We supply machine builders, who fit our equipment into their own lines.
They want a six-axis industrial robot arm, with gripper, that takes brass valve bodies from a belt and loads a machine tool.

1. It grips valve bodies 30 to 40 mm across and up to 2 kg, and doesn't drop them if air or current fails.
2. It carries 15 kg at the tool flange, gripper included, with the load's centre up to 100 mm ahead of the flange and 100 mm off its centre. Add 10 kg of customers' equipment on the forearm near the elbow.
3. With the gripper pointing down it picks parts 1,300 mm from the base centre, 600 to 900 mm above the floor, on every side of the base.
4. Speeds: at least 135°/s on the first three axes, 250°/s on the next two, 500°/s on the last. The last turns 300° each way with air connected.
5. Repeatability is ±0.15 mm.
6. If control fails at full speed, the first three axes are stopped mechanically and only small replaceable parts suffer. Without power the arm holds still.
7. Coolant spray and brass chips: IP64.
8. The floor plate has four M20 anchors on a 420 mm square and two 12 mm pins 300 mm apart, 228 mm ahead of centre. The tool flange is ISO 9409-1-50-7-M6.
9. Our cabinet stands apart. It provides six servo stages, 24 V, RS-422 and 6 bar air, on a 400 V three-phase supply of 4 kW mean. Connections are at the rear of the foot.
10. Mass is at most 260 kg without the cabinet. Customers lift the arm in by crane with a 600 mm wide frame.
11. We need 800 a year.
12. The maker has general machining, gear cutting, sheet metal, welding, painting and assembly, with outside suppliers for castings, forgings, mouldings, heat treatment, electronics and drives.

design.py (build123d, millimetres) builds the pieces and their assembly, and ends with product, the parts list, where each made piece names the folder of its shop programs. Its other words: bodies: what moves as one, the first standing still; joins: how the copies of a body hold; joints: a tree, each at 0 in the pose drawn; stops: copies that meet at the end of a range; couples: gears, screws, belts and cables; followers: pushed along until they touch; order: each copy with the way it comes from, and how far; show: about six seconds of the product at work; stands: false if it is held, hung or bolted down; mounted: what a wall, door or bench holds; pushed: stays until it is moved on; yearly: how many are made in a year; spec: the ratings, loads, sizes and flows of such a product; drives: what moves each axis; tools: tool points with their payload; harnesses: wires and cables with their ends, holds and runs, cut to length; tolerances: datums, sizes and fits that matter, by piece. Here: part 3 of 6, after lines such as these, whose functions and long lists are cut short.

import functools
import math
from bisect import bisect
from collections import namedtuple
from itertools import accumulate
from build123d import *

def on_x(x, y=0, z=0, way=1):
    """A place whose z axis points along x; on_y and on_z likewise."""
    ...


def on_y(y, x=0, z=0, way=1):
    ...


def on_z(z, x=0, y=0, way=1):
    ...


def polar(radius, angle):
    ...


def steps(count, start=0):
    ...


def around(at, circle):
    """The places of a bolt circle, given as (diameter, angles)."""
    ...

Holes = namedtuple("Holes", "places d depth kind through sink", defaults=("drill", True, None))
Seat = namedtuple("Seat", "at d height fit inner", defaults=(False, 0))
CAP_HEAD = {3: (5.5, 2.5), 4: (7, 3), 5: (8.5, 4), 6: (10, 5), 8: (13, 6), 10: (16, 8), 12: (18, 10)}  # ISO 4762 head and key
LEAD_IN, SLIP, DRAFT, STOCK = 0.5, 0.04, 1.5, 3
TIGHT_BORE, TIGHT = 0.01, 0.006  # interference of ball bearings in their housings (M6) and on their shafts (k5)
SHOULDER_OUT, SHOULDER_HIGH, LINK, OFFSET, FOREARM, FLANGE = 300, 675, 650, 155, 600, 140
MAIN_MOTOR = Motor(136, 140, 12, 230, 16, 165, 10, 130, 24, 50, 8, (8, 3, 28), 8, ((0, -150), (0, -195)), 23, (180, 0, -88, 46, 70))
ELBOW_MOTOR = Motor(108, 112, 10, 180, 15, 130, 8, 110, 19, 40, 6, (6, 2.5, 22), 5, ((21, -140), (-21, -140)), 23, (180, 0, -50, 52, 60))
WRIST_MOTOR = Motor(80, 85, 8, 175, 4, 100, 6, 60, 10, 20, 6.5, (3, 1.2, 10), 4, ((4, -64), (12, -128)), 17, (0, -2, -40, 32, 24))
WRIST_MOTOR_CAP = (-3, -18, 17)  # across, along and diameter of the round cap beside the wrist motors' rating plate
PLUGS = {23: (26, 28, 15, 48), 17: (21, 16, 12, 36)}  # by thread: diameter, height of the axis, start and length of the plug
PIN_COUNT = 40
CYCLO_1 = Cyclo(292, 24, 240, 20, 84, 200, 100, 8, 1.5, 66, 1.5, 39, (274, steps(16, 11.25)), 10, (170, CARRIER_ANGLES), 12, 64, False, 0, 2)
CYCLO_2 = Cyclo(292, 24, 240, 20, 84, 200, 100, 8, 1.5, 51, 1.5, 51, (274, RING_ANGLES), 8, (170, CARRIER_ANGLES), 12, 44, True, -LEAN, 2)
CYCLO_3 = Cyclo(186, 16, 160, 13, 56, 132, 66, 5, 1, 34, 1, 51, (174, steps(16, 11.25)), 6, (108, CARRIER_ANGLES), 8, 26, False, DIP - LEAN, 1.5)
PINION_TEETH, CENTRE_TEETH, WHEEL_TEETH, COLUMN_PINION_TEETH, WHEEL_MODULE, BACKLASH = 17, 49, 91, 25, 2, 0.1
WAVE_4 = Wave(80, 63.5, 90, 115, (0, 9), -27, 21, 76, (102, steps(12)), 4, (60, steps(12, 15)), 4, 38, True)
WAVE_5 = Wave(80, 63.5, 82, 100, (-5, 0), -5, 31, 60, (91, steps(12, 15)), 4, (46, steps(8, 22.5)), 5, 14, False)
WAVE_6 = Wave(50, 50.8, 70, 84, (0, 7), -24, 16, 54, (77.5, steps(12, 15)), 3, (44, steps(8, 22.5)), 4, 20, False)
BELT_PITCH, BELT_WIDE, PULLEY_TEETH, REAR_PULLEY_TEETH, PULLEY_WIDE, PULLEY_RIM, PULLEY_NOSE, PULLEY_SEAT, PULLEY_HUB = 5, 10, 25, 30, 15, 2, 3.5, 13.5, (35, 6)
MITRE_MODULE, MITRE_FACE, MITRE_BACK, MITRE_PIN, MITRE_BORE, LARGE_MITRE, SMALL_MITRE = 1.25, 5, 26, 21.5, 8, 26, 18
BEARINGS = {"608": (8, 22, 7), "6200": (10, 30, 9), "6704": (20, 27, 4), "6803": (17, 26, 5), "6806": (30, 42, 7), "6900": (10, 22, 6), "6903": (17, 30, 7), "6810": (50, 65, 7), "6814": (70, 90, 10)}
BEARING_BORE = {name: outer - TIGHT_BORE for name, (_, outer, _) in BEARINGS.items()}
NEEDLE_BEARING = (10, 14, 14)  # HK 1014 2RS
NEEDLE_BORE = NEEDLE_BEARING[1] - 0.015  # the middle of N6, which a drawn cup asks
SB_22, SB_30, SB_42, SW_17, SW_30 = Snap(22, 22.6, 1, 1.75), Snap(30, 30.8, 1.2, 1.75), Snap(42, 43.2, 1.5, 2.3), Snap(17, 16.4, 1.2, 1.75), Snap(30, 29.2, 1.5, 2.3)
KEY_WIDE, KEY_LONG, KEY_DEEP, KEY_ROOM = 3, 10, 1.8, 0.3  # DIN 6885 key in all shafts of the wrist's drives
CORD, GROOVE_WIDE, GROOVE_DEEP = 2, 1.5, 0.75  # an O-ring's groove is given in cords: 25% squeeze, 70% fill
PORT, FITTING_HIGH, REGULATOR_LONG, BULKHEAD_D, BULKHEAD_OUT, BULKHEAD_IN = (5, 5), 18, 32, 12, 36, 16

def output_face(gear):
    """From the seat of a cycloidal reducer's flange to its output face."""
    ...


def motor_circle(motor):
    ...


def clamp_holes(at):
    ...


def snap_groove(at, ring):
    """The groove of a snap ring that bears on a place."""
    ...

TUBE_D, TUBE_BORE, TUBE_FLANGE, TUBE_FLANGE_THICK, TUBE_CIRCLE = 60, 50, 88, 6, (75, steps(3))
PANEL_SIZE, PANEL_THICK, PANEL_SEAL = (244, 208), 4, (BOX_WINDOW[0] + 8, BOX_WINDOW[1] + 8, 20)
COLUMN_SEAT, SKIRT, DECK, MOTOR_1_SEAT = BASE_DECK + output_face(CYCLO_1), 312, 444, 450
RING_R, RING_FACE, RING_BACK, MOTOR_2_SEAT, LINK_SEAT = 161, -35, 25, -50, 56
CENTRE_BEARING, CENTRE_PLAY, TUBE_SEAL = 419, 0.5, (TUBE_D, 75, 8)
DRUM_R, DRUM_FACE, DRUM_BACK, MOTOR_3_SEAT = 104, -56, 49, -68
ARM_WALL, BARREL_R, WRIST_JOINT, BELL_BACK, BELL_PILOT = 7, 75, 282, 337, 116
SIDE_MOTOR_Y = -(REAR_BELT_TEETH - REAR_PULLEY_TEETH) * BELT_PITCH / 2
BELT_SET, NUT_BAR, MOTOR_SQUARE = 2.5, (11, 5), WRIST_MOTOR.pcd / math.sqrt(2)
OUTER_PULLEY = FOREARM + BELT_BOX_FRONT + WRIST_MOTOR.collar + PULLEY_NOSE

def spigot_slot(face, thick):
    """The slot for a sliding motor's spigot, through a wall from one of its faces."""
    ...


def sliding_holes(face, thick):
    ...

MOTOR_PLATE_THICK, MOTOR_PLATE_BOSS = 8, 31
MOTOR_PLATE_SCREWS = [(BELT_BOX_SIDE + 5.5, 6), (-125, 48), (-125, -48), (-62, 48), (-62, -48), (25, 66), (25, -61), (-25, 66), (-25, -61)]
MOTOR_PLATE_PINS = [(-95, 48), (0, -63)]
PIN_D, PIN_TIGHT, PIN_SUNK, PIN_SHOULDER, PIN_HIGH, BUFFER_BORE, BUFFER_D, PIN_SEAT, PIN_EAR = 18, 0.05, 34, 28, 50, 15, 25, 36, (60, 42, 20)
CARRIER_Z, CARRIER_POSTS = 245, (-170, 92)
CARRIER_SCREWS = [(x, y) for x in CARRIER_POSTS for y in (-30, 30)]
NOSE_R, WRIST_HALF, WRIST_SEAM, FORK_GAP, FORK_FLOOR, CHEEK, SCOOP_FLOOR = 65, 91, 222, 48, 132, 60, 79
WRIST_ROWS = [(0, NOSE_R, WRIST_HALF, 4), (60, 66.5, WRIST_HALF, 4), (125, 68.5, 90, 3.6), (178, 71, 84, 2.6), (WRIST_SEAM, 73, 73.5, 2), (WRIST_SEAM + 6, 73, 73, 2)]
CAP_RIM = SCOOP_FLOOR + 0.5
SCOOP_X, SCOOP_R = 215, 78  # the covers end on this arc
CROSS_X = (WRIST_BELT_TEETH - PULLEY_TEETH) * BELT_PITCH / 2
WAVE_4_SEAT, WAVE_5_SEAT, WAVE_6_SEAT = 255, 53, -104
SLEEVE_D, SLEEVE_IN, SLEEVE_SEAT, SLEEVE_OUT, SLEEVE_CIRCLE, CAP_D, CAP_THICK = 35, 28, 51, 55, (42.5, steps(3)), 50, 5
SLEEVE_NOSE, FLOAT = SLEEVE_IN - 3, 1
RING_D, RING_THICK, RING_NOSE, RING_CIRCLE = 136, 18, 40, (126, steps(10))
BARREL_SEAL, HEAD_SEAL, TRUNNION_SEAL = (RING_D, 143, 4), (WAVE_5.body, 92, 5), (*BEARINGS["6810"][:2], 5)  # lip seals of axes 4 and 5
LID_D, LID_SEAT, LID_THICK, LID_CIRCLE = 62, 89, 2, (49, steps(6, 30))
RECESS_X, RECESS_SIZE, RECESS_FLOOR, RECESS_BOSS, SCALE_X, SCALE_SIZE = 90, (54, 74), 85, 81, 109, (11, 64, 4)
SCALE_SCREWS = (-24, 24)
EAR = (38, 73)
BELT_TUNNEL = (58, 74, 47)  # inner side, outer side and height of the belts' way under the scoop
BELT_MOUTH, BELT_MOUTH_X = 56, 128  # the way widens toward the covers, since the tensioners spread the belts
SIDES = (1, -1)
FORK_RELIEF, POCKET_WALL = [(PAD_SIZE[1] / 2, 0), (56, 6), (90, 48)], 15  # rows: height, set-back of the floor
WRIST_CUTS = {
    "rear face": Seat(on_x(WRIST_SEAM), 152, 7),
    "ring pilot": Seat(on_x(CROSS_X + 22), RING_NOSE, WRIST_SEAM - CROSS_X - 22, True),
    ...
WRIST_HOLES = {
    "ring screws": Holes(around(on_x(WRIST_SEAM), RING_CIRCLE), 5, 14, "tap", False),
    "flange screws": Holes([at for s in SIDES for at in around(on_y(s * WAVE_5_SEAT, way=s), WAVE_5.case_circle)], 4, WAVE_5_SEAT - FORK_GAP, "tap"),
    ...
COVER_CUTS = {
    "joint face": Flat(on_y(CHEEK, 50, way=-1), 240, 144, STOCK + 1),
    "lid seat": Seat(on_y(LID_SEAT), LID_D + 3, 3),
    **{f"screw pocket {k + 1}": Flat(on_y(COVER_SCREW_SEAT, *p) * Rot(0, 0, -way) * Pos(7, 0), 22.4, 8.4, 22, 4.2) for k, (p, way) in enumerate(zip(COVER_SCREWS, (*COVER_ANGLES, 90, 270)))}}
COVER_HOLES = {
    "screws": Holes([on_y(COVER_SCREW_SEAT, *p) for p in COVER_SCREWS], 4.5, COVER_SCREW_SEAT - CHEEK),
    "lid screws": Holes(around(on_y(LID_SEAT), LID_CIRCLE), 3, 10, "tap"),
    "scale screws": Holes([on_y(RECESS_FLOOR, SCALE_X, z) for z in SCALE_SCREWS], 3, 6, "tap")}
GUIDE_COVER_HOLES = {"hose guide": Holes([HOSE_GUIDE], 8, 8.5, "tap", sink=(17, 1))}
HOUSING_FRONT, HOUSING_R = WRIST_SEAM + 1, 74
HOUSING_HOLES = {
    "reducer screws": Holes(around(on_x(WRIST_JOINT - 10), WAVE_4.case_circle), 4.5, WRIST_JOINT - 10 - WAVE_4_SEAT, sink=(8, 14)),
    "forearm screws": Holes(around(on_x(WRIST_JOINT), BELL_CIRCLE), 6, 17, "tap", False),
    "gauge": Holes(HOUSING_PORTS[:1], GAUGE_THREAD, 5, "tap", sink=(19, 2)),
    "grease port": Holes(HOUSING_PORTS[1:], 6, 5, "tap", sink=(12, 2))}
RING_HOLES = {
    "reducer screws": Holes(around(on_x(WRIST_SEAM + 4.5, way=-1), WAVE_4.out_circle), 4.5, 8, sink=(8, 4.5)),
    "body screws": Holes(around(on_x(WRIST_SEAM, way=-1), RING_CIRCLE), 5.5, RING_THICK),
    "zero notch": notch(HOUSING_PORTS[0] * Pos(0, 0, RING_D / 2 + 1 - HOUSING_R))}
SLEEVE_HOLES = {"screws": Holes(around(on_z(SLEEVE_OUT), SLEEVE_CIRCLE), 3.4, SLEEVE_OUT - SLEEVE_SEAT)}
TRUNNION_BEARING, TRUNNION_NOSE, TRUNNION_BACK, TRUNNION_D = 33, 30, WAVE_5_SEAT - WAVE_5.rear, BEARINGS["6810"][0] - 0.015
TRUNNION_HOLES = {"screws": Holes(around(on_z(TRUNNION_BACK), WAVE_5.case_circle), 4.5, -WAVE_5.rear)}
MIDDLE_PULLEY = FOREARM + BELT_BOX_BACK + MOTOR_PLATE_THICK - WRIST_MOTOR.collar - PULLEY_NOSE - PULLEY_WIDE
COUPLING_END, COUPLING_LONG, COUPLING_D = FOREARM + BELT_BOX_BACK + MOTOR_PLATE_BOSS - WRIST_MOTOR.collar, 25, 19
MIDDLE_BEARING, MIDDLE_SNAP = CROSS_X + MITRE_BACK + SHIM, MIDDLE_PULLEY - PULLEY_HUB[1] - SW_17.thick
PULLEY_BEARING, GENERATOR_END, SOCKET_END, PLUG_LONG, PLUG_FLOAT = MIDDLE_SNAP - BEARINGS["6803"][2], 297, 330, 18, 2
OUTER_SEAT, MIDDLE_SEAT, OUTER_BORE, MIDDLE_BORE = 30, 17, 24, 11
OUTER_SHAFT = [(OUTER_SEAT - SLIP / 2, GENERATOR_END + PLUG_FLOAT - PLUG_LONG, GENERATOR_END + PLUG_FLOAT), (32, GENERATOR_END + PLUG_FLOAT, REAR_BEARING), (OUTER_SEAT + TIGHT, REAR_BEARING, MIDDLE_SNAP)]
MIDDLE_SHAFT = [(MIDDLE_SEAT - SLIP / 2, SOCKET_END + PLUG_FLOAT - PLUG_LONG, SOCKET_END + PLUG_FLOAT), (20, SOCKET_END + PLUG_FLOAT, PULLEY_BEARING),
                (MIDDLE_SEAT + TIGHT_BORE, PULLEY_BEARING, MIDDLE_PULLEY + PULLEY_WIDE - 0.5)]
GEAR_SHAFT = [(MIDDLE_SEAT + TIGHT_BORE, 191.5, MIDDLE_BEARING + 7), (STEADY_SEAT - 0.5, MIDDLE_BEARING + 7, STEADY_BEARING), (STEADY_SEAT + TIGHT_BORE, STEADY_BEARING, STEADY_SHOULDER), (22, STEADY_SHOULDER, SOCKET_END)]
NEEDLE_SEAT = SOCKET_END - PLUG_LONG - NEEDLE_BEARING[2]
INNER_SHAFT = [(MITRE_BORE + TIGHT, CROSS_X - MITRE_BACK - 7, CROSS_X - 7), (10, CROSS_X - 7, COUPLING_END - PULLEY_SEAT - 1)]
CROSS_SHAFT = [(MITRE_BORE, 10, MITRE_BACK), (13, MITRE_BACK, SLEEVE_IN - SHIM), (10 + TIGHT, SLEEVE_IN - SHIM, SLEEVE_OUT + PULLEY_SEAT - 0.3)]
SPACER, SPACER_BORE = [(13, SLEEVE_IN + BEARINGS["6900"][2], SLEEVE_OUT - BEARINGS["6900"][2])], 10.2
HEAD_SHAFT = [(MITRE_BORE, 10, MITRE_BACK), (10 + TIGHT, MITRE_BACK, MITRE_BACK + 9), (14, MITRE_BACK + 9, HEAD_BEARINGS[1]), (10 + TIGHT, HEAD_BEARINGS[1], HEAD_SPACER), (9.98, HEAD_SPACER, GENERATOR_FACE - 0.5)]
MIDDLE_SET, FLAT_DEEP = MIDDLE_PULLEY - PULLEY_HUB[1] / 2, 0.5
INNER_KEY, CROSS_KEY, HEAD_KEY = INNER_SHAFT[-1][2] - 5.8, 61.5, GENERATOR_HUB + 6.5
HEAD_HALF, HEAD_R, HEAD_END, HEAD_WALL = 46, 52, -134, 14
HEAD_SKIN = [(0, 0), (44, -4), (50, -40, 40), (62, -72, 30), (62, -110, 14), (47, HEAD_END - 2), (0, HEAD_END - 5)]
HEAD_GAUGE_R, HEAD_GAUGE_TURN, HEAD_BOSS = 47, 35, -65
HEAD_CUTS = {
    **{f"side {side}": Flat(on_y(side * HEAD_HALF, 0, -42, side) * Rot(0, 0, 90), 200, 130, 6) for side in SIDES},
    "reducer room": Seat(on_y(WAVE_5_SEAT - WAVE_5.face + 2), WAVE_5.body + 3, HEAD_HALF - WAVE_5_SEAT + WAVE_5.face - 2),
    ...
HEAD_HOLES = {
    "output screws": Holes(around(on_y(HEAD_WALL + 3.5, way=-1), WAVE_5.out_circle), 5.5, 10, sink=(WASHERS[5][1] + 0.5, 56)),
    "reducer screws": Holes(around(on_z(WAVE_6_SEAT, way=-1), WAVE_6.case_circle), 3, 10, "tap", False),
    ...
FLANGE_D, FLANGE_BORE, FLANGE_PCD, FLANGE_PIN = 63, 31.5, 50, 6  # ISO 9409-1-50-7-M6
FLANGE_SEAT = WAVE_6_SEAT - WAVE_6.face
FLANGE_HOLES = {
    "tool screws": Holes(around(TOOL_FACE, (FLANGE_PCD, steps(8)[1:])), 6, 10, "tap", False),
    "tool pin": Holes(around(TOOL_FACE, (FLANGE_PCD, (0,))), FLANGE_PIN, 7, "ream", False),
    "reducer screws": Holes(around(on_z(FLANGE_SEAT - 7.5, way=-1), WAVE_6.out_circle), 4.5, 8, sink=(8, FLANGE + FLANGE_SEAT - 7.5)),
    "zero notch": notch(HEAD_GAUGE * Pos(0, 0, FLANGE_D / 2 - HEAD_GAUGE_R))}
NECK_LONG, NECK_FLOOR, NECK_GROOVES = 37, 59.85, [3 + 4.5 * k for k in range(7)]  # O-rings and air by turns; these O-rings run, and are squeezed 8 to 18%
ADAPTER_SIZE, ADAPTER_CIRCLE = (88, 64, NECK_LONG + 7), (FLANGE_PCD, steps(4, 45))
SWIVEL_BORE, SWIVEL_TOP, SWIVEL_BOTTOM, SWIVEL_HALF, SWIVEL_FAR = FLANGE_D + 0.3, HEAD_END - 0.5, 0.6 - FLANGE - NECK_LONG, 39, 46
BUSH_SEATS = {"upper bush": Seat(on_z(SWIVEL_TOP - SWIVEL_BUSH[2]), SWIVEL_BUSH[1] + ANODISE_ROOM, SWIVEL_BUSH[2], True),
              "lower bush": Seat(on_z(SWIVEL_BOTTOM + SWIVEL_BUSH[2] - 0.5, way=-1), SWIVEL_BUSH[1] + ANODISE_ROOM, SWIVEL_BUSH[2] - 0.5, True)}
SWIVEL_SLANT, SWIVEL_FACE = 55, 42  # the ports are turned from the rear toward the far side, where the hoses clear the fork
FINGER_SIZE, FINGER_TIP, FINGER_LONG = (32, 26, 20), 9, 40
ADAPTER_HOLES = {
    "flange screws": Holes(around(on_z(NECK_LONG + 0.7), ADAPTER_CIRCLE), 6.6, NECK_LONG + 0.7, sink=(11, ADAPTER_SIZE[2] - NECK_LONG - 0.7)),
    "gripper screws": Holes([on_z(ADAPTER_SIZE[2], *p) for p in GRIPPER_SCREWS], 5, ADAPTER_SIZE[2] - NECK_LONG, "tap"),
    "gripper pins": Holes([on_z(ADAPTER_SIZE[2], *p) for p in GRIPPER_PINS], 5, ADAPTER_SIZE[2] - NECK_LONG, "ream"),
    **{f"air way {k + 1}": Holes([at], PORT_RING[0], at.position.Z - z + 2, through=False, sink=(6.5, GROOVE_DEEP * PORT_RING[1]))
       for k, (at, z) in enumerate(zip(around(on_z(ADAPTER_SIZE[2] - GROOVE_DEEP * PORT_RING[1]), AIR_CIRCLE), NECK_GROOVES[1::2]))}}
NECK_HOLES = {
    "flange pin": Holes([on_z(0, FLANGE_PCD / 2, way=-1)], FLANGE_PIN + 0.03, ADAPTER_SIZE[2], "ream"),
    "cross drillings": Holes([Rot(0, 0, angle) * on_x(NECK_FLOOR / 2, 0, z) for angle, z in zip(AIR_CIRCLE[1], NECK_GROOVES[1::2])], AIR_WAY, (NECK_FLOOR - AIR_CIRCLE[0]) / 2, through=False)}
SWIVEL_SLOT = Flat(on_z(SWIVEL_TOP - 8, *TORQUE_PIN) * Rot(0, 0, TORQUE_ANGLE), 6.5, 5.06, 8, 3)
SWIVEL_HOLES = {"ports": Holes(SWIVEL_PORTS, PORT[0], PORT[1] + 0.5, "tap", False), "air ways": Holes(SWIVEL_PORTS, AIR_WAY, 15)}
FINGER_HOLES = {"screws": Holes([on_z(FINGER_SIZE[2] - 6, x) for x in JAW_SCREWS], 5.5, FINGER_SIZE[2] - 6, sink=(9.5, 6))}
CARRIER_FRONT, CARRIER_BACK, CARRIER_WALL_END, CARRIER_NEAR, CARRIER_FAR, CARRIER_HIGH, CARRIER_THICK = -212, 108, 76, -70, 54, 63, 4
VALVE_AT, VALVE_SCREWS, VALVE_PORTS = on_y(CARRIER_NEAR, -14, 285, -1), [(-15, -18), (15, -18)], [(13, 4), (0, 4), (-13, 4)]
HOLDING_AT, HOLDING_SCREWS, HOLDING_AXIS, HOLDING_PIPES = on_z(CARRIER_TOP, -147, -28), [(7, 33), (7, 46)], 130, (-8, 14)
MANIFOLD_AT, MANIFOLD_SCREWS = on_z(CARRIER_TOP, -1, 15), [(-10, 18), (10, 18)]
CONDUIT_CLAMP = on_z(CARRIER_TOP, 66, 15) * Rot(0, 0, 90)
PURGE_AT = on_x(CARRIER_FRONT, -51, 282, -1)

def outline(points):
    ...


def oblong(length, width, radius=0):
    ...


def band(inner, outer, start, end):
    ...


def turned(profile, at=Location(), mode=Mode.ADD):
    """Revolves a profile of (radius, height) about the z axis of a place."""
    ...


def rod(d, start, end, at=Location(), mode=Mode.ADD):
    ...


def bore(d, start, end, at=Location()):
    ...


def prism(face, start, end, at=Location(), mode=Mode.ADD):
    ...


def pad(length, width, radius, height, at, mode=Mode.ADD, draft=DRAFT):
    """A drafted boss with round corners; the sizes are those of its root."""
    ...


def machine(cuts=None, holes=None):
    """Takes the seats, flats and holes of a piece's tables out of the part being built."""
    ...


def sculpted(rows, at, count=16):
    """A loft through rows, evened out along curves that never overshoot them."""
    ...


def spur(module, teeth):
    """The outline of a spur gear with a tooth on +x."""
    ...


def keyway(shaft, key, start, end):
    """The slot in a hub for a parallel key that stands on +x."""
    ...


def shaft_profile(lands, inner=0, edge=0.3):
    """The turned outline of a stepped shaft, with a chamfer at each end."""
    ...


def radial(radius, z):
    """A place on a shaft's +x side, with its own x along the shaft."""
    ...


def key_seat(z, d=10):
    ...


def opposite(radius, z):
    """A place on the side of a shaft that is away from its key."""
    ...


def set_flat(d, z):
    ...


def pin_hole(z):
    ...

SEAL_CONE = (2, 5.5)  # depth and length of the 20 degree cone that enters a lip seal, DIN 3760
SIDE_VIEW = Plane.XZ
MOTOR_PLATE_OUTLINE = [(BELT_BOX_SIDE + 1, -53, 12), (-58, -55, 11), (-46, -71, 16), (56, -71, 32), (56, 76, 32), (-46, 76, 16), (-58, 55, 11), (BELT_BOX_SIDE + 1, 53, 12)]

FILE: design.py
MOTOR_PLATE_PAD, MOTOR_5_FACE = (WRIST_MOTOR.flange + 1, WRIST_MOTOR.flange + 1, 6), on_z(MOTOR_PLATE_THICK, SIDE_MOTOR_Y)
MOTOR_PLATE_CUTS = {"spigot slot": spigot_slot(MOTOR_5_FACE, MOTOR_PLATE_THICK), "motor 6 pilot": Seat(on_z(-1), WRIST_MOTOR.spigot, MOTOR_PLATE_BOSS + 1, True)}
MOTOR_PLATE_HOLES = {
    "screws": Holes([on_z(MOTOR_PLATE_THICK, *p) for p in MOTOR_PLATE_SCREWS], 5.5, MOTOR_PLATE_THICK),
    "pins": Holes([on_z(MOTOR_PLATE_THICK, *p) for p in MOTOR_PLATE_PINS], 5, MOTOR_PLATE_THICK, "ream"),
    "motor 5 screws": sliding_holes(MOTOR_5_FACE, MOTOR_PLATE_THICK),
    "motor 6 screws": Holes(around(on_z(MOTOR_PLATE_BOSS), motor_circle(WRIST_MOTOR)), 6, 19, "tap", False)}
NUT_BAR_HOLES = {"motor screws": Holes([on_z(NUT_BAR[1], side * MOTOR_SQUARE / 2) for side in SIDES], WRIST_MOTOR.screw, NUT_BAR[1], "tap")}


def make_motor_plate():
    with BuildPart() as plate:
        prism(outline(MOTOR_PLATE_OUTLINE), 0, MOTOR_PLATE_THICK)
        prism(oblong(*MOTOR_PLATE_PAD), MOTOR_PLATE_THICK, MOTOR_PLATE_BOSS)
        machine(MOTOR_PLATE_CUTS, MOTOR_PLATE_HOLES)
    return plate.part


STOP_PIN = [(PIN_D + PIN_TIGHT, -PIN_SUNK, PIN_SHOULDER), (BUFFER_BORE - 0.1, PIN_SHOULDER, PIN_HIGH)]


def make_stop_pin():
    with BuildPart() as pin:
        turned(shaft_profile(STOP_PIN, edge=1))
    return pin.part


def make_nut_bar():
    wide, thick = NUT_BAR
    with BuildPart() as bar:
        prism(oblong(MOTOR_SQUARE + wide, wide, wide / 2), 0, thick)
        machine(holes=NUT_BAR_HOLES)
    return bar.part


# ================================================================ pinions and shafts; a pinion's z starts at its motor's flange
Pinion = namedtuple("Pinion", "motor module teeth hub neck teeth_from end")
PINION_1 = Pinion(MAIN_MOTOR, WHEEL_MODULE, COLUMN_PINION_TEETH, 40, None, 32, MAIN_MOTOR.reach + 0.5)
PINION_2 = Pinion(MAIN_MOTOR, CYCLO_2.module, PINION_TEETH, 40, 21, 90, LINK_SEAT - MOTOR_2_SEAT)
PINION_3 = Pinion(ELBOW_MOTOR, CYCLO_3.module, PINION_TEETH, 30, 14, 113, LINK_SEAT - MOTOR_3_SEAT)


def pinion_lands(p):
    tip, hub_end = p.module * (p.teeth + 2), p.motor.reach + 10
    middle = [(p.hub, p.motor.collar, hub_end), (p.neck, hub_end, p.teeth_from)] if p.neck else [(p.hub, p.motor.collar, p.teeth_from)]
    return [*middle, (tip, p.teeth_from, p.end)]


def seal_cone(p):
    """The cone by which the hub enters its lip seal, from the small end."""
    end = pinion_lands(p)[0][2]
    return [(p.hub / 2 - SEAL_CONE[0], end), (p.hub / 2, end - SEAL_CONE[1])]


def chip_groove(p):
    """Diameter, from and to of the groove in which a blind keyway ends."""
    start = (p.motor.collar + p.motor.reach + p.motor.key[2]) / 2 - 1
    return p.motor.shaft + 2 * p.motor.key[1] + 2.5, start, start + 6


def pinion(p):
    socket = min(p.motor.reach + 2, p.end)
    with BuildPart() as gear:
        turned(shaft_profile(pinion_lands(p)[:-1], edge=LEAD_IN)[:-3] + [(pinion_lands(p)[-2][0] / 2, p.teeth_from), (0, p.teeth_from)])
        if p.neck:
            tip, root = seal_cone(p)
            turned([tip, root, (p.hub, root[1]), (p.hub, tip[1])], mode=Mode.SUBTRACT)
        prism(spur(p.module, p.teeth), p.teeth_from, p.end)
        machine({"shaft": Seat(on_z(socket, way=-1), p.motor.shaft, socket - p.motor.collar, True)})
        bore(p.motor.end_screw + 0.5, 0, p.end)
        keyway(p.motor.shaft, p.motor.key, 0, chip_groove(p)[1] if p.neck else socket)
        if p.neck:
            bore(*chip_groove(p))
    return gear.part


def make_axis_1_pinion():
    return pinion(PINION_1)


def make_axis_2_pinion():
    return pinion(PINION_2)


def make_axis_3_pinion():
    return pinion(PINION_3)


# Keys carry the torque; the set screws only keep the hubs from sliding.
OUTER_CUTS = {"front key seat": key_seat(GENERATOR_END - 8, OUTER_SEAT), "rear key seat": key_seat(OUTER_PULLEY + PULLEY_WIDE / 2, OUTER_SEAT)}
MIDDLE_CUTS = {"front key seat": key_seat(SOCKET_END - 8, MIDDLE_SEAT), "rear key seat": key_seat(MIDDLE_PULLEY + PULLEY_WIDE / 2, MIDDLE_SEAT), "flat": set_flat(MIDDLE_SEAT, MIDDLE_SET)}
GEAR_SHAFT_CUTS = {"key seat": key_seat(CROSS_X + 20, MIDDLE_SEAT), "flat": set_flat(MIDDLE_SEAT, CROSS_X + MITRE_PIN)}
# The socket's keyway is closed outward, 0.2 over the key, which so stays in its seat; it ends in a cross hole for the chips.
SOCKET_KEY, SOCKET_KEYWAY = (KEY_WIDE, 1.1), (MIDDLE_SHAFT[0][1], SOCKET_END)
GEAR_SHAFT_HOLES = {"chip hole": Holes([radial(GEAR_SHAFT[-1][0] / 2, SOCKET_KEYWAY[0])], 3.5, 3.5)}
OUTER_TURNED = {"snap groove": snap_groove(on_z(OUTER_PULLEY + PULLEY_WIDE), SW_30), "bearing seat": Seat(on_z(PULLEY_BEARING), BEARING_BORE["6803"], BEARINGS["6803"][2], True)}
MIDDLE_TURNED = {"snap groove": snap_groove(on_z(MIDDLE_SNAP), SW_17)}

GEAR_SHAFT_TURNED = {"socket": Seat(on_z(SOCKET_END - PLUG_LONG), MIDDLE_SEAT, PLUG_LONG, True), "needle seat": Seat(on_z(NEEDLE_SEAT), NEEDLE_BORE, NEEDLE_BEARING[2], True)}
INNER_CUTS, INNER_HOLES = {"key seat": key_seat(INNER_KEY)}, {"gear pin": pin_hole(CROSS_X - MITRE_PIN)}
CROSS_CUTS, CROSS_HOLES = {"key seat": key_seat(CROSS_KEY)}, {"gear pin": pin_hole(MITRE_PIN)}
CROSS_END, HEAD_SHAFT_END = (Holes([on_z(lands[-1][2])], 4, 10, "tap", False) for lands in (CROSS_SHAFT, HEAD_SHAFT))
HEAD_SHAFT_CUTS = {"key seat": key_seat(HEAD_KEY)}
COUPLING_SET = opposite(COUPLING_D / 2, COUPLING_LONG - 6)
COUPLING_HOLES = {"set screw": Holes([COUPLING_SET], 4, 5.5, "tap")}


def shaft(lands, inner, cuts, holes=None):
    with BuildPart() as part:
        turned(shaft_profile(lands, inner))
        machine(cuts, holes)
    return part.part


def make_outer_shaft():
    return shaft(OUTER_SHAFT, OUTER_BORE, OUTER_TURNED | OUTER_CUTS)


def make_middle_shaft():
    return shaft(MIDDLE_SHAFT, MIDDLE_BORE, MIDDLE_TURNED | MIDDLE_CUTS)


def make_gear_shaft():
    """The wrist's input for axis 5; it also carries the needle bearing of the inner shaft."""
    with BuildPart() as part:
        add(shaft(GEAR_SHAFT, MIDDLE_BORE, GEAR_SHAFT_TURNED | GEAR_SHAFT_CUTS, GEAR_SHAFT_HOLES))
        keyway(MIDDLE_SEAT, SOCKET_KEY, *SOCKET_KEYWAY)
    return part.part


def make_inner_shaft():
    return shaft(INNER_SHAFT, 0, INNER_CUTS, INNER_HOLES)


def make_cross_shaft():
    return shaft(CROSS_SHAFT, 0, CROSS_CUTS, {**CROSS_HOLES, "end screw": CROSS_END})


def make_head_shaft():
    return shaft(HEAD_SHAFT, 0, HEAD_SHAFT_CUTS, {**CROSS_HOLES, "end screw": HEAD_SHAFT_END})


def make_bearing_spacer():
    """It passes the pull of a shaft's end screw on to an inner ring."""
    return shaft(SPACER, SPACER_BORE, None)


def make_coupling():
    with BuildPart() as sleeve:
        turned(shaft_profile([(COUPLING_D, 0, COUPLING_LONG)], WRIST_MOTOR.shaft))
        keyway(WRIST_MOTOR.shaft, WRIST_MOTOR.key, 0, COUPLING_LONG)
        machine(holes=COUPLING_HOLES)
    return sleeve.part


# ================================================================ wrist
def spigot(d, tip, root):
    """The outline of a pilot from its chamfered tip to its root."""
    r = (d - SLIP) / 2
    return [(r - LEAD_IN, tip), (r, tip + math.copysign(LEAD_IN, root - tip)), (r, root)]


def recess(d, mouth, floor):
    """The outline of a locating bore from its chamfered mouth to its floor."""
    return [(d / 2 + LEAD_IN, mouth), (d / 2, mouth + math.copysign(LEAD_IN, floor - mouth)), (d / 2, floor)]


HOUSING_OUTSIDE = [(HOUSING_R - 0.6, HOUSING_FRONT), (HOUSING_R, HOUSING_FRONT + 0.6), (HOUSING_R, WRIST_JOINT - 0.6), (HOUSING_R - 0.6, WRIST_JOINT), *spigot(BELL_PILOT, WRIST_JOINT + 4, WRIST_JOINT)[::-1]]
HOUSING_INSIDE = [*recess(BARREL_SEAL[1], HOUSING_FRONT, HOUSING_FRONT + BARREL_SEAL[2]), (RING_D / 2 + 1, HOUSING_FRONT + BARREL_SEAL[2]), (RING_D / 2 + 1, WAVE_4_SEAT),
                  *recess(WAVE_4.body, WAVE_4_SEAT, WRIST_JOINT + 4)]
RING_FRONT, RING_BACK_FACE, RING_SEAT = MIDDLE_BEARING - 3, WRIST_SEAM + RING_THICK, WAVE_4_SEAT - WAVE_4.face
RING_OUTSIDE = [*spigot(RING_NOSE, RING_FRONT, WRIST_SEAM), (RING_D / 2, WRIST_SEAM), (RING_D / 2, RING_BACK_FACE - 2), (RING_D / 2 - 0.7, RING_BACK_FACE)]
RING_FRONT_BORE = [*recess(BEARING_BORE["6903"], RING_FRONT, MIDDLE_BEARING + 7), (13, MIDDLE_BEARING + 7)]
RING_REAR_BORE = [(WAVE_4.body / 2 + 8, RING_BACK_FACE), (WAVE_4.body / 2 + 8, RING_SEAT + 2), *recess(WAVE_4.out, RING_SEAT + 2, RING_SEAT), (13, RING_SEAT)]
RING_GROOVE = snap_groove(on_x(MIDDLE_BEARING, way=-1), SB_30)
SLEEVE_OUTSIDE = [*spigot(SLEEVE_D, SLEEVE_NOSE, SLEEVE_SEAT), (CAP_D / 2 - 0.5, SLEEVE_SEAT), (CAP_D / 2 - 0.5, SLEEVE_OUT)]
SLEEVE_FLOOR, SLEEVE_GROOVE = SLEEVE_OUT - 6 - FLOAT, snap_groove(on_z(SLEEVE_IN, way=-1), SB_22)
INNER_BEARING_BORE = [*recess(BEARING_BORE["6900"], SLEEVE_NOSE, SLEEVE_IN + 6), (9.5, SLEEVE_IN + 6)]
SLEEVE_REAR_BORE = [*recess(BEARINGS["6900"][1], SLEEVE_OUT, SLEEVE_FLOOR), (9.5, SLEEVE_FLOOR)]
TRUNNION_OUTSIDE = [(14, SLEEVE_NOSE), (15, SLEEVE_NOSE + 1), (15, TRUNNION_NOSE), (TRUNNION_D / 2 - 1.1, TRUNNION_NOSE), (TRUNNION_D / 2, TRUNNION_BEARING), (TRUNNION_D / 2, FORK_GAP + 0.5),
                    *spigot(WAVE_5.body, FORK_GAP + 0.5, WAVE_5_SEAT), (WAVE_5.flange / 2 - 0.5, WAVE_5_SEAT), (WAVE_5.flange / 2 - 0.5, TRUNNION_BACK)]
TRUNNION_REAR_BORE = [*recess(BEARINGS["6900"][1], TRUNNION_BACK, SLEEVE_FLOOR), (9.5, SLEEVE_FLOOR)]
FLANGE_OUTSIDE = [(FLANGE_D / 2 - LEAD_IN, -FLANGE), (FLANGE_D / 2, LEAD_IN - FLANGE), (FLANGE_D / 2, FLANGE_SEAT + 2 - LEAD_IN), (FLANGE_D / 2 - LEAD_IN, FLANGE_SEAT + 2)]
FLANGE_FRONT_BORE = [*recess(FLANGE_BORE, -FLANGE, 6 - FLANGE), (10, 6 - FLANGE)]
FLANGE_REAR_BORE = [*recess(WAVE_6.out, FLANGE_SEAT + 2, FLANGE_SEAT), (10, FLANGE_SEAT)]


def make_wrist_housing():
    with BuildPart() as housing:
        turned(HOUSING_OUTSIDE + HOUSING_INSIDE[::-1], on_x(0))
        machine(holes=HOUSING_HOLES)
    return housing.part


def make_output_ring():
    with BuildPart() as ring:
        turned(RING_OUTSIDE + RING_REAR_BORE + RING_FRONT_BORE[::-1], on_x(0))
        machine({"snap groove": RING_GROOVE}, RING_HOLES)
    return ring.part


def make_bearing_sleeve():
    with BuildPart() as sleeve:
        turned(SLEEVE_OUTSIDE + SLEEVE_REAR_BORE + INNER_BEARING_BORE[::-1])
        machine({"snap groove": SLEEVE_GROOVE}, SLEEVE_HOLES)
    return sleeve.part


def make_trunnion():
    with BuildPart() as trunnion:
        turned(TRUNNION_OUTSIDE + TRUNNION_REAR_BORE + INNER_BEARING_BORE[::-1])
        machine({"snap groove": SLEEVE_GROOVE}, TRUNNION_HOLES)
    return trunnion.part


def make_tool_flange():
    with BuildPart() as flange:
        turned(FLANGE_OUTSIDE + FLANGE_REAR_BORE + FLANGE_FRONT_BORE[::-1])
        machine(holes=FLANGE_HOLES)
    return flange.part


@functools.cache
def wrist_form():
    """The outer shape that the fork and its two covers share."""
    nose = [(-x, high, WRIST_HALF * (1 - (x / NOSE_R) ** 4) ** 0.25, 3 + high / NOSE_R) for x, high in (polar(NOSE_R, a) for a in (6, 14, 24, 36, 50, 68))]
    with BuildPart() as form:
        add(sculpted([(x, -high, high, -wide, wide, n) for x, high, wide, n in nose + WRIST_ROWS], SIDE_VIEW, 34))
        for side in SIDES:
            turned([(0, 0), (SCOOP_R - 8, 0), (SCOOP_R + 6, 16), (0, 16)], on_y(side * SCOOP_FLOOR, SCOOP_X, way=side), Mode.SUBTRACT)
    return form.part


def cover_zone(start, radius, side):
    """All that lies outside a cheek and ahead of the covers' rear arc."""
    with BuildPart() as zone:
        prism(Pos(50, 0) * oblong(300, 200), start, 100, on_y(0, way=side))
        turned([(0, start), (radius[0], start), (radius[1], 100), (0, 100)], on_y(0, SCOOP_X, way=side), Mode.SUBTRACT)
    return zone.part


@functools.cache
def wrist_skin():
    with BuildPart() as skin:
        add(wrist_form())
        for side in SIDES:
            add(cover_zone(CHEEK + STOCK, (SCOOP_R + 3, SCOOP_R + 1), side), mode=Mode.SUBTRACT)
            turned([(0, CHEEK), (CAP_D / 2 + 7, CHEEK), (CAP_D / 2 + 5, CAP_RIM), (0, CAP_RIM)], on_y(0, CROSS_X, way=side))  # rim round the end cap
        pad(44, 28, 13.5, CHEEK + 2, on_y(0, EAR[0], EAR[1] - 9, -1) * Rot(0, 0, 90))
        prism(outline([(WRIST_SEAM + 5, 0), (WRIST_SEAM + 2, -100), (240, -100), (240, 100), (WRIST_SEAM + 2, 100)]), -100, 100, mode=Mode.SUBTRACT)
    return skin.part


@functools.cache
def wrist_rooms():
    """The gap of the fork, the gear room with the lightening pockets above and below it, and the belts' ways."""
    with BuildPart() as gap:
        levels = sorted((side * z, FORK_FLOOR + back) for side in SIDES for z, back in FORK_RELIEF)
        loft([Pos(0, 0, z) * outline([(-75, -FORK_GAP), (x, -FORK_GAP, 8), (x, FORK_GAP, 8), (-75, FORK_GAP)]) for z, x in levels], ruled=True)
    with BuildPart() as gears:
        rod(112, FORK_FLOOR + POCKET_WALL, WRIST_SEAM + 7, on_x(0))
        prism(oblong(120, 58), FORK_FLOOR, WRIST_SEAM + 7, on_x(0), Mode.SUBTRACT)
        fillet(gears.edges().filter_by(Axis.X).filter_by(lambda e: abs(abs(e.center().Z) - 29) < 0.1), 5)
        prism(oblong(44, 20, 10), -60, 0, on_z(0, CROSS_X), Mode.SUBTRACT)  # post round the grease ways
        turned([(0, CROSS_X - 24), (21, CROSS_X - 24, 4), (24, CROSS_X - 16), (24, CROSS_X + 18), (17, CROSS_X + 23), (17, WRIST_SEAM + 7), (0, WRIST_SEAM + 7)], on_x(0))
    mouth = outline([(BELT_MOUTH_X, -BELT_MOUTH / 2, 3), (CROSS_X, -BELT_TUNNEL[2] / 2), (CROSS_X, BELT_TUNNEL[2] / 2), (BELT_MOUTH_X, BELT_MOUTH / 2, 3)])
    with BuildPart() as belts:
        for side in SIDES:
            prism(Pos(CROSS_X - 36, 0) * oblong(72 + BELT_TUNNEL[2], BELT_TUNNEL[2], BELT_TUNNEL[2] / 2), *BELT_TUNNEL[:2], on_y(0, way=side))
            prism(mouth, *BELT_TUNNEL[:2], on_y(0, way=side))
    return gap.part, gears.part, belts.part


def make_wrist_body():
    with BuildPart() as body:
        add(wrist_skin())
        for room in wrist_rooms():
            add(room, mode=Mode.SUBTRACT)
        for side in SIDES:
            add(cover_zone(CHEEK, (SCOOP_R, SCOOP_R), side), mode=Mode.SUBTRACT)
        machine(WRIST_CUTS, WRIST_HOLES)
    return body.part


@functools.cache
def cover_skin():
    with BuildPart() as skin:
        add(wrist_form())
        add(cover_zone(CHEEK - 2, (SCOOP_R + 1, SCOOP_R + 2), 1), mode=Mode.INTERSECT)
        pad(RECESS_SIZE[0] + 4, RECESS_SIZE[1] + 4, 12, 8, on_y(RECESS_FLOOR + 8, RECESS_X, way=-1), Mode.SUBTRACT, 12)
        turned([(0, -1), (8, -1), (7, 4, 1), (0, 4)], on_y(RECESS_FLOOR, RECESS_BOSS))
    return skin.part


@functools.cache
def cover_room():
    hollow = lambda r, end: outline([(-r, -r, r - 1.5), (end, 4 - r, 14), (end, r - 4, 14), (-r, r, r - 1.5)])
    with BuildPart() as room:
        loft([on_y(y) * hollow(r, end) for y, r, end in ((CHEEK - 3, 51, 130), (CHEEK + 4, 49.5, 129), (RECESS_FLOOR - 5, 42, 126))], ruled=True)
        pad(60, BELT_MOUTH + 2, 4, BELT_TUNNEL[1] - CHEEK + 3, on_y(CHEEK - 3, 135), draft=3)
        rod(36, CHEEK, 95, on_y(0))
    return room.part


def make_side_cover():
    with BuildPart() as cover:
        add(cover_skin())
        add(cover_room(), mode=Mode.SUBTRACT)
        machine(COVER_CUTS, COVER_HOLES)
    return cover.part


def make_guide_cover():
    with BuildPart() as cover:
        add(make_side_cover())
        machine(holes=GUIDE_COVER_HOLES)
    return cover.part


def make_pulley_lid():
    with BuildPart() as lid:
        with BuildSketch():
            Circle(LID_D / 2)
            with Locations(around(Location(), LID_CIRCLE)):
                Circle(3.4 / 2, mode=Mode.SUBTRACT)
        extrude(amount=LID_THICK)
    return lid.part


def make_type_plate():
    with BuildPart() as plate:
        with BuildSketch():
            RectangleRounded(*SCALE_SIZE[:2], 3)
            with Locations([(0, y) for y in SCALE_SCREWS]):
                Circle(3.4 / 2, mode=Mode.SUBTRACT)
        extrude(amount=SCALE_SIZE[2])
    return plate.part


@functools.cache
def head_skin():
    with BuildPart() as skin:
        rod(2 * HEAD_R, -60, 60, on_y(0))
        turned(HEAD_SKIN)
        prism(outline([(0, HEAD_HALF + 4), (-70, HEAD_HALF + 2), (-70, -HEAD_HALF - 2), (0, -HEAD_HALF - 4), (70, -HEAD_HALF - 2), (70, HEAD_HALF + 2)]), -150, 60, mode=Mode.INTERSECT)
    return skin.part


@functools.cache
def head_rooms():
    """The rooms of the mitre gears, of the reducer of axis 5 and of the reducer of axis 6."""
    with BuildPart() as gears:
        turned([(0, -52), (29.5, -52), (29.5, 1 - TRUNNION_BEARING), (18, 1 - TRUNNION_BEARING), (18, HEAD_WALL - STOCK, 3), (0, HEAD_WALL - STOCK)], on_y(0))
    with BuildPart() as side:
        turned([(0, 27), (39, 27, 3), (39.5, 52), (0, 52)], on_y(0))
    with BuildPart() as end:
        turned([(0, HEAD_BOSS - STOCK), (20, HEAD_BOSS - STOCK), (22, -48, 3), (34, -48, 5), (38, -68), (32, -80), (32, WAVE_6_SEAT - STOCK), (39.5, WAVE_6_SEAT - STOCK), (39.5, HEAD_END - 7), (0, HEAD_END - 7)])
    return gears.part, side.part, end.part


def make_head():
    with BuildPart() as head:
        add(head_skin())
        for room in head_rooms():
            add(room, mode=Mode.SUBTRACT)
        machine(HEAD_CUTS, HEAD_HOLES)
    return head.part


# ================================================================ tooling
ADAPTER_CORNER, ADAPTER_SPIGOT, HOLLOW_D, HOLLOW_DEEP = 5, 4, 32, 1.5
HOLLOW_X = HOLLOW_DEEP - (FINGER_TIP + HOLLOW_D) / 2
NECK_OUTSIDE = [*spigot(FLANGE_BORE, -ADAPTER_SPIGOT, 0), *spigot(FLANGE_D, 0, NECK_LONG)]
SLANT_X, SLANT_Y = polar(1, SWIVEL_SLANT)
SWIVEL_OUTLINE = [(-SWIVEL_HALF, SWIVEL_FAR, ADAPTER_CORNER), (-SWIVEL_HALF, -SWIVEL_HALF, ADAPTER_CORNER), (SWIVEL_HALF, -SWIVEL_HALF, ADAPTER_CORNER),
                  (SWIVEL_HALF, (SWIVEL_FACE - SWIVEL_HALF * SLANT_X) / SLANT_Y, 1), ((SWIVEL_FACE - SWIVEL_FAR * SLANT_Y) / SLANT_X, SWIVEL_FAR, 1)]
SWIVEL_SEAT = Seat(on_z(SWIVEL_BOTTOM - 1), SWIVEL_BORE, SWIVEL_TOP - SWIVEL_BOTTOM + 1, True)
SWIVEL_LEAD_IN = Seat(BUSH_SEATS["lower bush"].at * Pos(0, 0, -1), SWIVEL_BORE, 1, True)


def make_gripper_adapter():
    with BuildPart() as adapter:
        prism(oblong(*ADAPTER_SIZE[:2], ADAPTER_CORNER), NECK_LONG, ADAPTER_SIZE[2])
        turned([(0, -ADAPTER_SPIGOT), *NECK_OUTSIDE, (0, NECK_LONG)])
        for z in NECK_GROOVES:
            turned(band(NECK_FLOOR, FLANGE_D + 1, z - GROOVE_WIDE * CORD / 2, z + GROOVE_WIDE * CORD / 2), mode=Mode.SUBTRACT)
        machine(holes={**ADAPTER_HOLES, **NECK_HOLES})
    return adapter.part


def make_swivel_ring():
    with BuildPart() as ring:
        prism(outline(SWIVEL_OUTLINE), SWIVEL_BOTTOM, SWIVEL_TOP)
        machine({"bore": SWIVEL_SEAT, **BUSH_SEATS, "lead-in": SWIVEL_LEAD_IN, "slot": SWIVEL_SLOT}, SWIVEL_HOLES)
    return ring.part


def make_finger():
    """The hollow in its tip centres a valve body of 28 to 46 across."""
    length, width, high = FINGER_SIZE
    with BuildPart() as finger:
        prism(oblong(length, width), 0, high)
        prism(oblong(FINGER_TIP, width), high, FINGER_LONG)
        bore(HOLLOW_D, high, FINGER_LONG, Pos(HOLLOW_X, 0))
        machine(holes=FINGER_HOLES)
    return finger.part


CARRIER_HOLES = {
    "unit screws": Holes([*(HOLDING_AT * Pos(*p) for p in HOLDING_SCREWS), *(MANIFOLD_AT * Pos(*p) for p in MANIFOLD_SCREWS)], 5.5, CARRIER_THICK),
    "clamp screws": Holes(clamp_holes(CONDUIT_CLAMP), 6.6, CARRIER_THICK),
    "valve screws": Holes([VALVE_AT * Pos(*p) for p in VALVE_SCREWS], 4, CARRIER_THICK, "tap")}
CARRIER_RELIEF, VALVE_WINDOW = 10, (40, 14)


def make_valve_carrier():
    t, z, top, near, far = CARRIER_THICK, CARRIER_Z, CARRIER_Z + CARRIER_HIGH, CARRIER_NEAR, CARRIER_FAR
    with BuildPart() as carrier:
        prism(outline([(near, top), (near, z, 2 * t), (far, z, 2 * t), (far, top), (far - t, top), (far - t, z + t, t), (near + t, z + t, t), (near + t, top)]),
              CARRIER_FRONT + CARRIER_RELIEF, CARRIER_WALL_END, on_x(0))
        prism(outline([(CARRIER_FRONT, top), (CARRIER_FRONT, z, 2 * t), (CARRIER_BACK, z), (CARRIER_BACK, z + t), (CARRIER_FRONT + t, z + t, t), (CARRIER_FRONT + t, top)]),
              CARRIER_RELIEF - far, -near - CARRIER_RELIEF, on_y(0, way=-1))
        for place in CARRIER_SCREWS:
            bore(9, z, z + t, Pos(*place))
        bore(BULKHEAD_D + 0.5, -t, 0, PURGE_AT)
        prism(oblong(*VALVE_WINDOW, VALVE_WINDOW[1] / 2), -t, 0, VALVE_AT * Pos(*VALVE_PORTS[1]), Mode.SUBTRACT)
        machine(holes=CARRIER_HOLES)
    return carrier.part


# ================================================================ bought units and standard parts
def ring_part(profile):
    with BuildPart() as part:
        turned(profile)
    return part.part


def make_o_ring(inner, cord):
    with BuildPart() as ring:
        Torus((inner + cord) / 2, cord / 2)
    return ring.part


def make_panel_seal():
    path = oblong(*PANEL_SEAL).outer_wire()
    with BuildPart() as ring:
        sweep(Plane(path @ 0, z_dir=path % 0) * Face(Wire.make_circle(CORD / 2)), path)
    return ring.part


def motor_zones(m):
    """Along a motor from its flange: front bearing, winding, brake, rear bearing and resolver, each as (from, to)."""
    usable = m.length - m.cap
    return [(-usable * a, -usable * b) for a, b in ((0.1, 0.02), (0.62, 0.14), (0.8, 0.66), (0.89, 0.82), (0.98, 0.91))]


def motor_sockets(m):
    return [on_x(m.side / 2, y, z) for y, z in m.sockets]

def make_motor_housing(m):
    front, winding, brake, rear, resolver = motor_zones(m)
    h, c, end = m.side / 2, m.side / 6, m.cap - m.length
    octagon = lambda less: outline([(sx * a, sy * b, 3) for sx, sy in ((1, 1), (-1, 1), (-1, -1), (1, -1))
                                    for a, b in ((h - less, h - c), (h - c, h - less))[::sx * sy]])
    with BuildPart() as housing:
        prism(outline([(*polar(m.flange / math.sqrt(2), a), m.flange / 9) for a in steps(4, 45)]), -m.thick, 0)
        prism(octagon(0), winding[0] + 1, -m.thick)
        prism(octagon(1), winding[0] - 1, winding[0] + 1)  # seam of the brake's housing
        prism(octagon(0), end, winding[0] - 1)
        turned([(0, end), (0.43 * m.side, end), (0.43 * m.side, end - m.cap / 2), (0.22 * m.side, end - m.cap / 2), (0.2 * m.side, -m.length), (0, -m.length)])
        turn, across, along, *size = m.plate
        prism(oblong(*size, 2), 0, 0.8, Rot(0, 0, turn) * on_x(h, across, along))  # rating plate
        if m is WRIST_MOTOR:
            rod(WRIST_MOTOR_CAP[2], 0, 1.5, on_x(h, *WRIST_MOTOR_CAP[:2]))
        turned([(0, 3), *spigot(m.spigot, 3, 0), (0, 0)])
        for at in around(Location(), motor_circle(m)):
            bore(CAP_HEAD[m.screw][0] + 3, -m.length, -m.thick, at)
            bore(m.screw + 1, -m.thick, 0, at)
        for at in around(Location(), (0.76 * m.side, steps(4, 45))):
            rod(m.side / 20, end - m.cap / 2 - 1.5, end, at)
        bore(0.84 * m.side, brake[0], front[1] - 0.09 * m.length)
        bore(0.5 * m.side, resolver[0], resolver[1] + 1)
        bore(m.shaft + 4.1, resolver[0], 3)
        for zone in (front, rear):
            bore(2 * m.shaft + 10, *zone)
    return housing.part


def make_motor_stator(m):
    start, end = motor_zones(m)[1]
    inner, outer, head = 0.26 * m.side, 0.42 * m.side, m.length / 20
    return ring_part([(inner + 2, start), (outer - 3, start), (outer - 3, start + head), (outer, start + head), (outer, end - head), (outer - 3, end - head),
                      (outer - 3, end), (inner + 2, end), (inner + 2, end - head), (inner, end - head), (inner, start + head), (inner + 2, start + head)])


def make_motor_bearings(m):
    with BuildPart() as pair:
        for zone in motor_zones(m)[::3]:
            turned(band(m.shaft + 4.04, 2 * m.shaft + 10, *zone))
    return pair.part


def make_motor_brake(m):
    start, end = motor_zones(m)[2]
    r = 0.42 * m.side
    return ring_part([(m.shaft / 2 + 3, start), (r, start), (r, end - 8), (r - 8, end - 8), (r - 8, end - 4), (r - 2, end - 4), (r - 2, end), (m.shaft / 2 + 3, end)])


def make_motor_resolver(m):
    return ring_part(band(m.shaft + 13, 0.5 * m.side, *motor_zones(m)[4]))


def make_motor_rotor(m):
    _, winding, _, _, resolver = motor_zones(m)
    with BuildPart() as rotor:
        turned(shaft_profile([(m.shaft + 12, resolver[0] + 1, resolver[1]), (m.shaft + 4, resolver[1], winding[0] + m.length / 20),
                              (0.52 * m.side - 1.2, winding[0] + m.length / 20, winding[1] - m.length / 20), (m.shaft + 4, winding[1] - m.length / 20, m.collar), (m.shaft, m.collar, m.reach)]))
        prism(oblong(m.key[2], m.key[0], m.key[0] / 2), -2, m.key[1], radial(m.shaft / 2, (m.collar + m.reach) / 2))
        bore(m.end_screw, m.reach - 3.2 * m.end_screw, m.reach)
    return rotor.part


def make_motor_socket(thread):
    """An angled socket that swivels on its motor; its thread points along +x."""
    d, high, start, _ = PLUGS[thread]
    with BuildPart() as socket:
        rod(d - 2, 0, high)
        prism(oblong(d, d, 4), high - d / 2, high + d / 2)
        rod(thread, 0, start + 8, on_x(0, 0, high))
    return socket.part


def make_motor_plug(thread):
    d, _, _, long = PLUGS[thread]
    r = d / 2
    return ring_part([(thread / 2, 0), (r, 0), (r, 12), (r - 1.5, 13), (r - 1.5, long - 10), (r - 0.7, long - 9), (r - 0.7, long - 3), (r - 4, long), (0, long), (0, 8), (thread / 2, 8)])


def cyclo_zones(g):
    """Along a reducer: rear bearing, the two discs and front bearing, each as (from, to)."""
    unit = g.length / 84
    return [(a * unit, b * unit) for a, b in ((-18, -6), (-3, 10), (11, 24), (27, 39))]


def gear_zone(g):
    """Where the crank gears lie: behind the hollow reducer, or in pockets of the output face."""
    return (-38, -26) if g is CYCLO_1 else (output_face(g) - 9 * g.module, output_face(g) - g.module)


def o_ring_seats(g):
    """Bore and height of a reducer's O-rings: round the pilot of its pin ring, and in its output face."""
    return {"pilot": (g.body - 2 * GROOVE_DEEP * g.cord, -g.spigot / 2), "face": (round(g.out - 4.4 * g.cord, 1), output_face(g) + (0.5 - GROOVE_DEEP) * g.cord)}


def carrier_posts(g):
    return around(Location(), (1.34 * g.pins, (60, 120, 240, 300)))


def make_pin_ring(g):
    rear, first, second, front = cyclo_zones(g)
    end, seat = output_face(g) - g.length / 9, 1.08 * g.pins
    with BuildPart() as ring:
        turned([(seat, -g.spigot), *spigot(g.body, -g.spigot, 0), (g.flange / 2, 0), (g.flange / 2, g.thick), (g.body / 2, g.thick), (g.body / 2, end), (seat, end),
                (seat, front[0]), (g.pins + 1, front[0]), (g.pins + 1, rear[1]), (seat, rear[1])])
        with Locations(around(Pos(0, 0, (first[0] + second[1]) / 2), (2 * g.pins, steps(PIN_COUNT, g.pin_start)))):
            Cylinder(g.pin / 2, second[1] - first[0])
        (floor, z), half = o_ring_seats(g)["pilot"], GROOVE_WIDE * g.cord / 2
        turned(band(floor, g.body, z - half, z + half), mode=Mode.SUBTRACT)
        machine(holes={"flange": Holes(around(on_z(g.thick), g.case_circle), g.case_screw * (1 if g.tapped else 1.1), g.thick)})
    return ring.part


def make_main_bearings(g):
    with BuildPart() as pair:
        for zone in cyclo_zones(g)[::3]:
            turned(band(1.8 * g.pins + SLIP, 2.16 * g.pins, *zone))
    return pair.part


def lip_seal(shaft_d, outer, start, end):
    r, big, wide = shaft_d / 2, outer / 2, end - start
    return [(big, start), (big, end), (r + 1, end), (r + 1, start + 0.5 * wide), (r, start + 0.3 * wide), (r + 0.6, start + 0.1 * wide),
            (r + 2.4, start + 0.1 * wide), (r + 2.4, end - 0.25 * wide), (big - 1.5, end - 0.25 * wide), (big - 1.5, start)]


def make_reducer_seal(g):
    end = output_face(g) - g.length / 9
    return ring_part(lip_seal(g.out, 2.16 * g.pins, end - g.length / 9, end))


def make_carrier(g):
    rear, first, second, front = cyclo_zones(g)
    face, back, neck, crank_d = output_face(g), output_face(g) - g.length, 0.9 * g.pins, g.pins / 4
    with BuildPart() as carrier:
        turned(band(g.bore, 2 * neck, back, first[0] - 1))
        turned([(g.bore / 2, second[1] + 1), (neck, second[1] + 1), (neck, front[1]), *spigot(g.out, face, front[1])[::-1], (g.bore / 2, face)])
        turned(band(2 * neck, g.out, back, rear[0]))
        for at in carrier_posts(g):
            rod(0.32 * g.pins, first[0] - 1, second[1] + 1, at)
        for side in SIDES:
            at = Pos(side * g.crank, 0)
            if g is CYCLO_1:
                bore(crank_d + 0.1, back, front[1] + 0.1, at)
            else:
                bore(crank_d + 0.1, rear[0] - 0.1, face, at)
                bore(g.module * (g.teeth + 4), gear_zone(g)[0] - 0.1, face, at)
        middle, wide = o_ring_seats(g)["face"][0] + g.cord, GROOVE_WIDE * g.cord
        turned(band(middle - wide, middle + wide, face - GROOVE_DEEP * g.cord, face), mode=Mode.SUBTRACT)
        machine(holes={"output": Holes(around(on_z(face), g.out_circle), g.out_screw, 2.1 * g.out_screw)})
    return carrier.part


def make_crank(g):
    rear, first, second, front = cyclo_zones(g)
    teeth = gear_zone(g)
    with BuildPart() as crank:
        rod(g.pins / 4, min(rear[0], teeth[0]), max(front[1], teeth[1]))
        for side, zone in zip(SIDES, (first, second)):
            rod(0.36 * g.pins, *zone, Pos(side * g.throw, 0))
        prism(spur(g.module, g.teeth), *teeth)
    return crank.part


def make_cycloid_disc(g):
    """The first disc about its own centre; the second is the same, half a turn round."""
    def rim(t):
        centre = Vector(*polar(g.pins, t)) - Vector(*polar(g.throw, PIN_COUNT * t))
        normal = (Vector(*polar(g.pins, t)) - Vector(*polar(g.throw * PIN_COUNT, PIN_COUNT * t))).normalized()
        return centre - normal * (g.pin / 2 + 0.3)
    zone, step = cyclo_zones(g)[1], 360 / (PIN_COUNT - 1)
    edges = [Edge.make_three_point_arc(*(rim(a + step * f) for f in part)) for a in steps(PIN_COUNT - 1) for part in ((-0.2, 0, 0.2), (0.2, 0.5, 0.8))]
    with BuildPart() as disc:
        prism(Face(Wire(edges)), *zone)
        bore(g.bore + 2 * g.throw + 1, *zone)
        for side in SIDES:
            bore(0.36 * g.pins + 0.1, *zone, Pos(side * g.crank, 0))
        for at in carrier_posts(g):
            bore(0.32 * g.pins + 2 * g.throw + 1, *zone, at)
    return disc.part


def make_centre_gear():
    back, teeth = output_face(CYCLO_1) - CYCLO_1.length, gear_zone(CYCLO_1)
    (d, _, wide), shoulder = BEARINGS["6814"], COLUMN_SEAT - CENTRE_BEARING
    with BuildPart() as gear:
        rod(CYCLO_1.bore - 0.1, back - 0.1, back + 16)
        rod(CYCLO_1.bore + 5, teeth[0] - 6, back - 0.1)
        prism(spur(CYCLO_1.module, CENTRE_TEETH), *teeth)
        prism(spur(WHEEL_MODULE, WHEEL_TEETH), teeth[0] - 18, teeth[0] - 4)
        rod(d + 5, shoulder, teeth[0] - 18)
        rod(d + TIGHT, shoulder - wide, shoulder)
        bore(TUBE_D + 1, shoulder - wide, 0)
    return gear.part
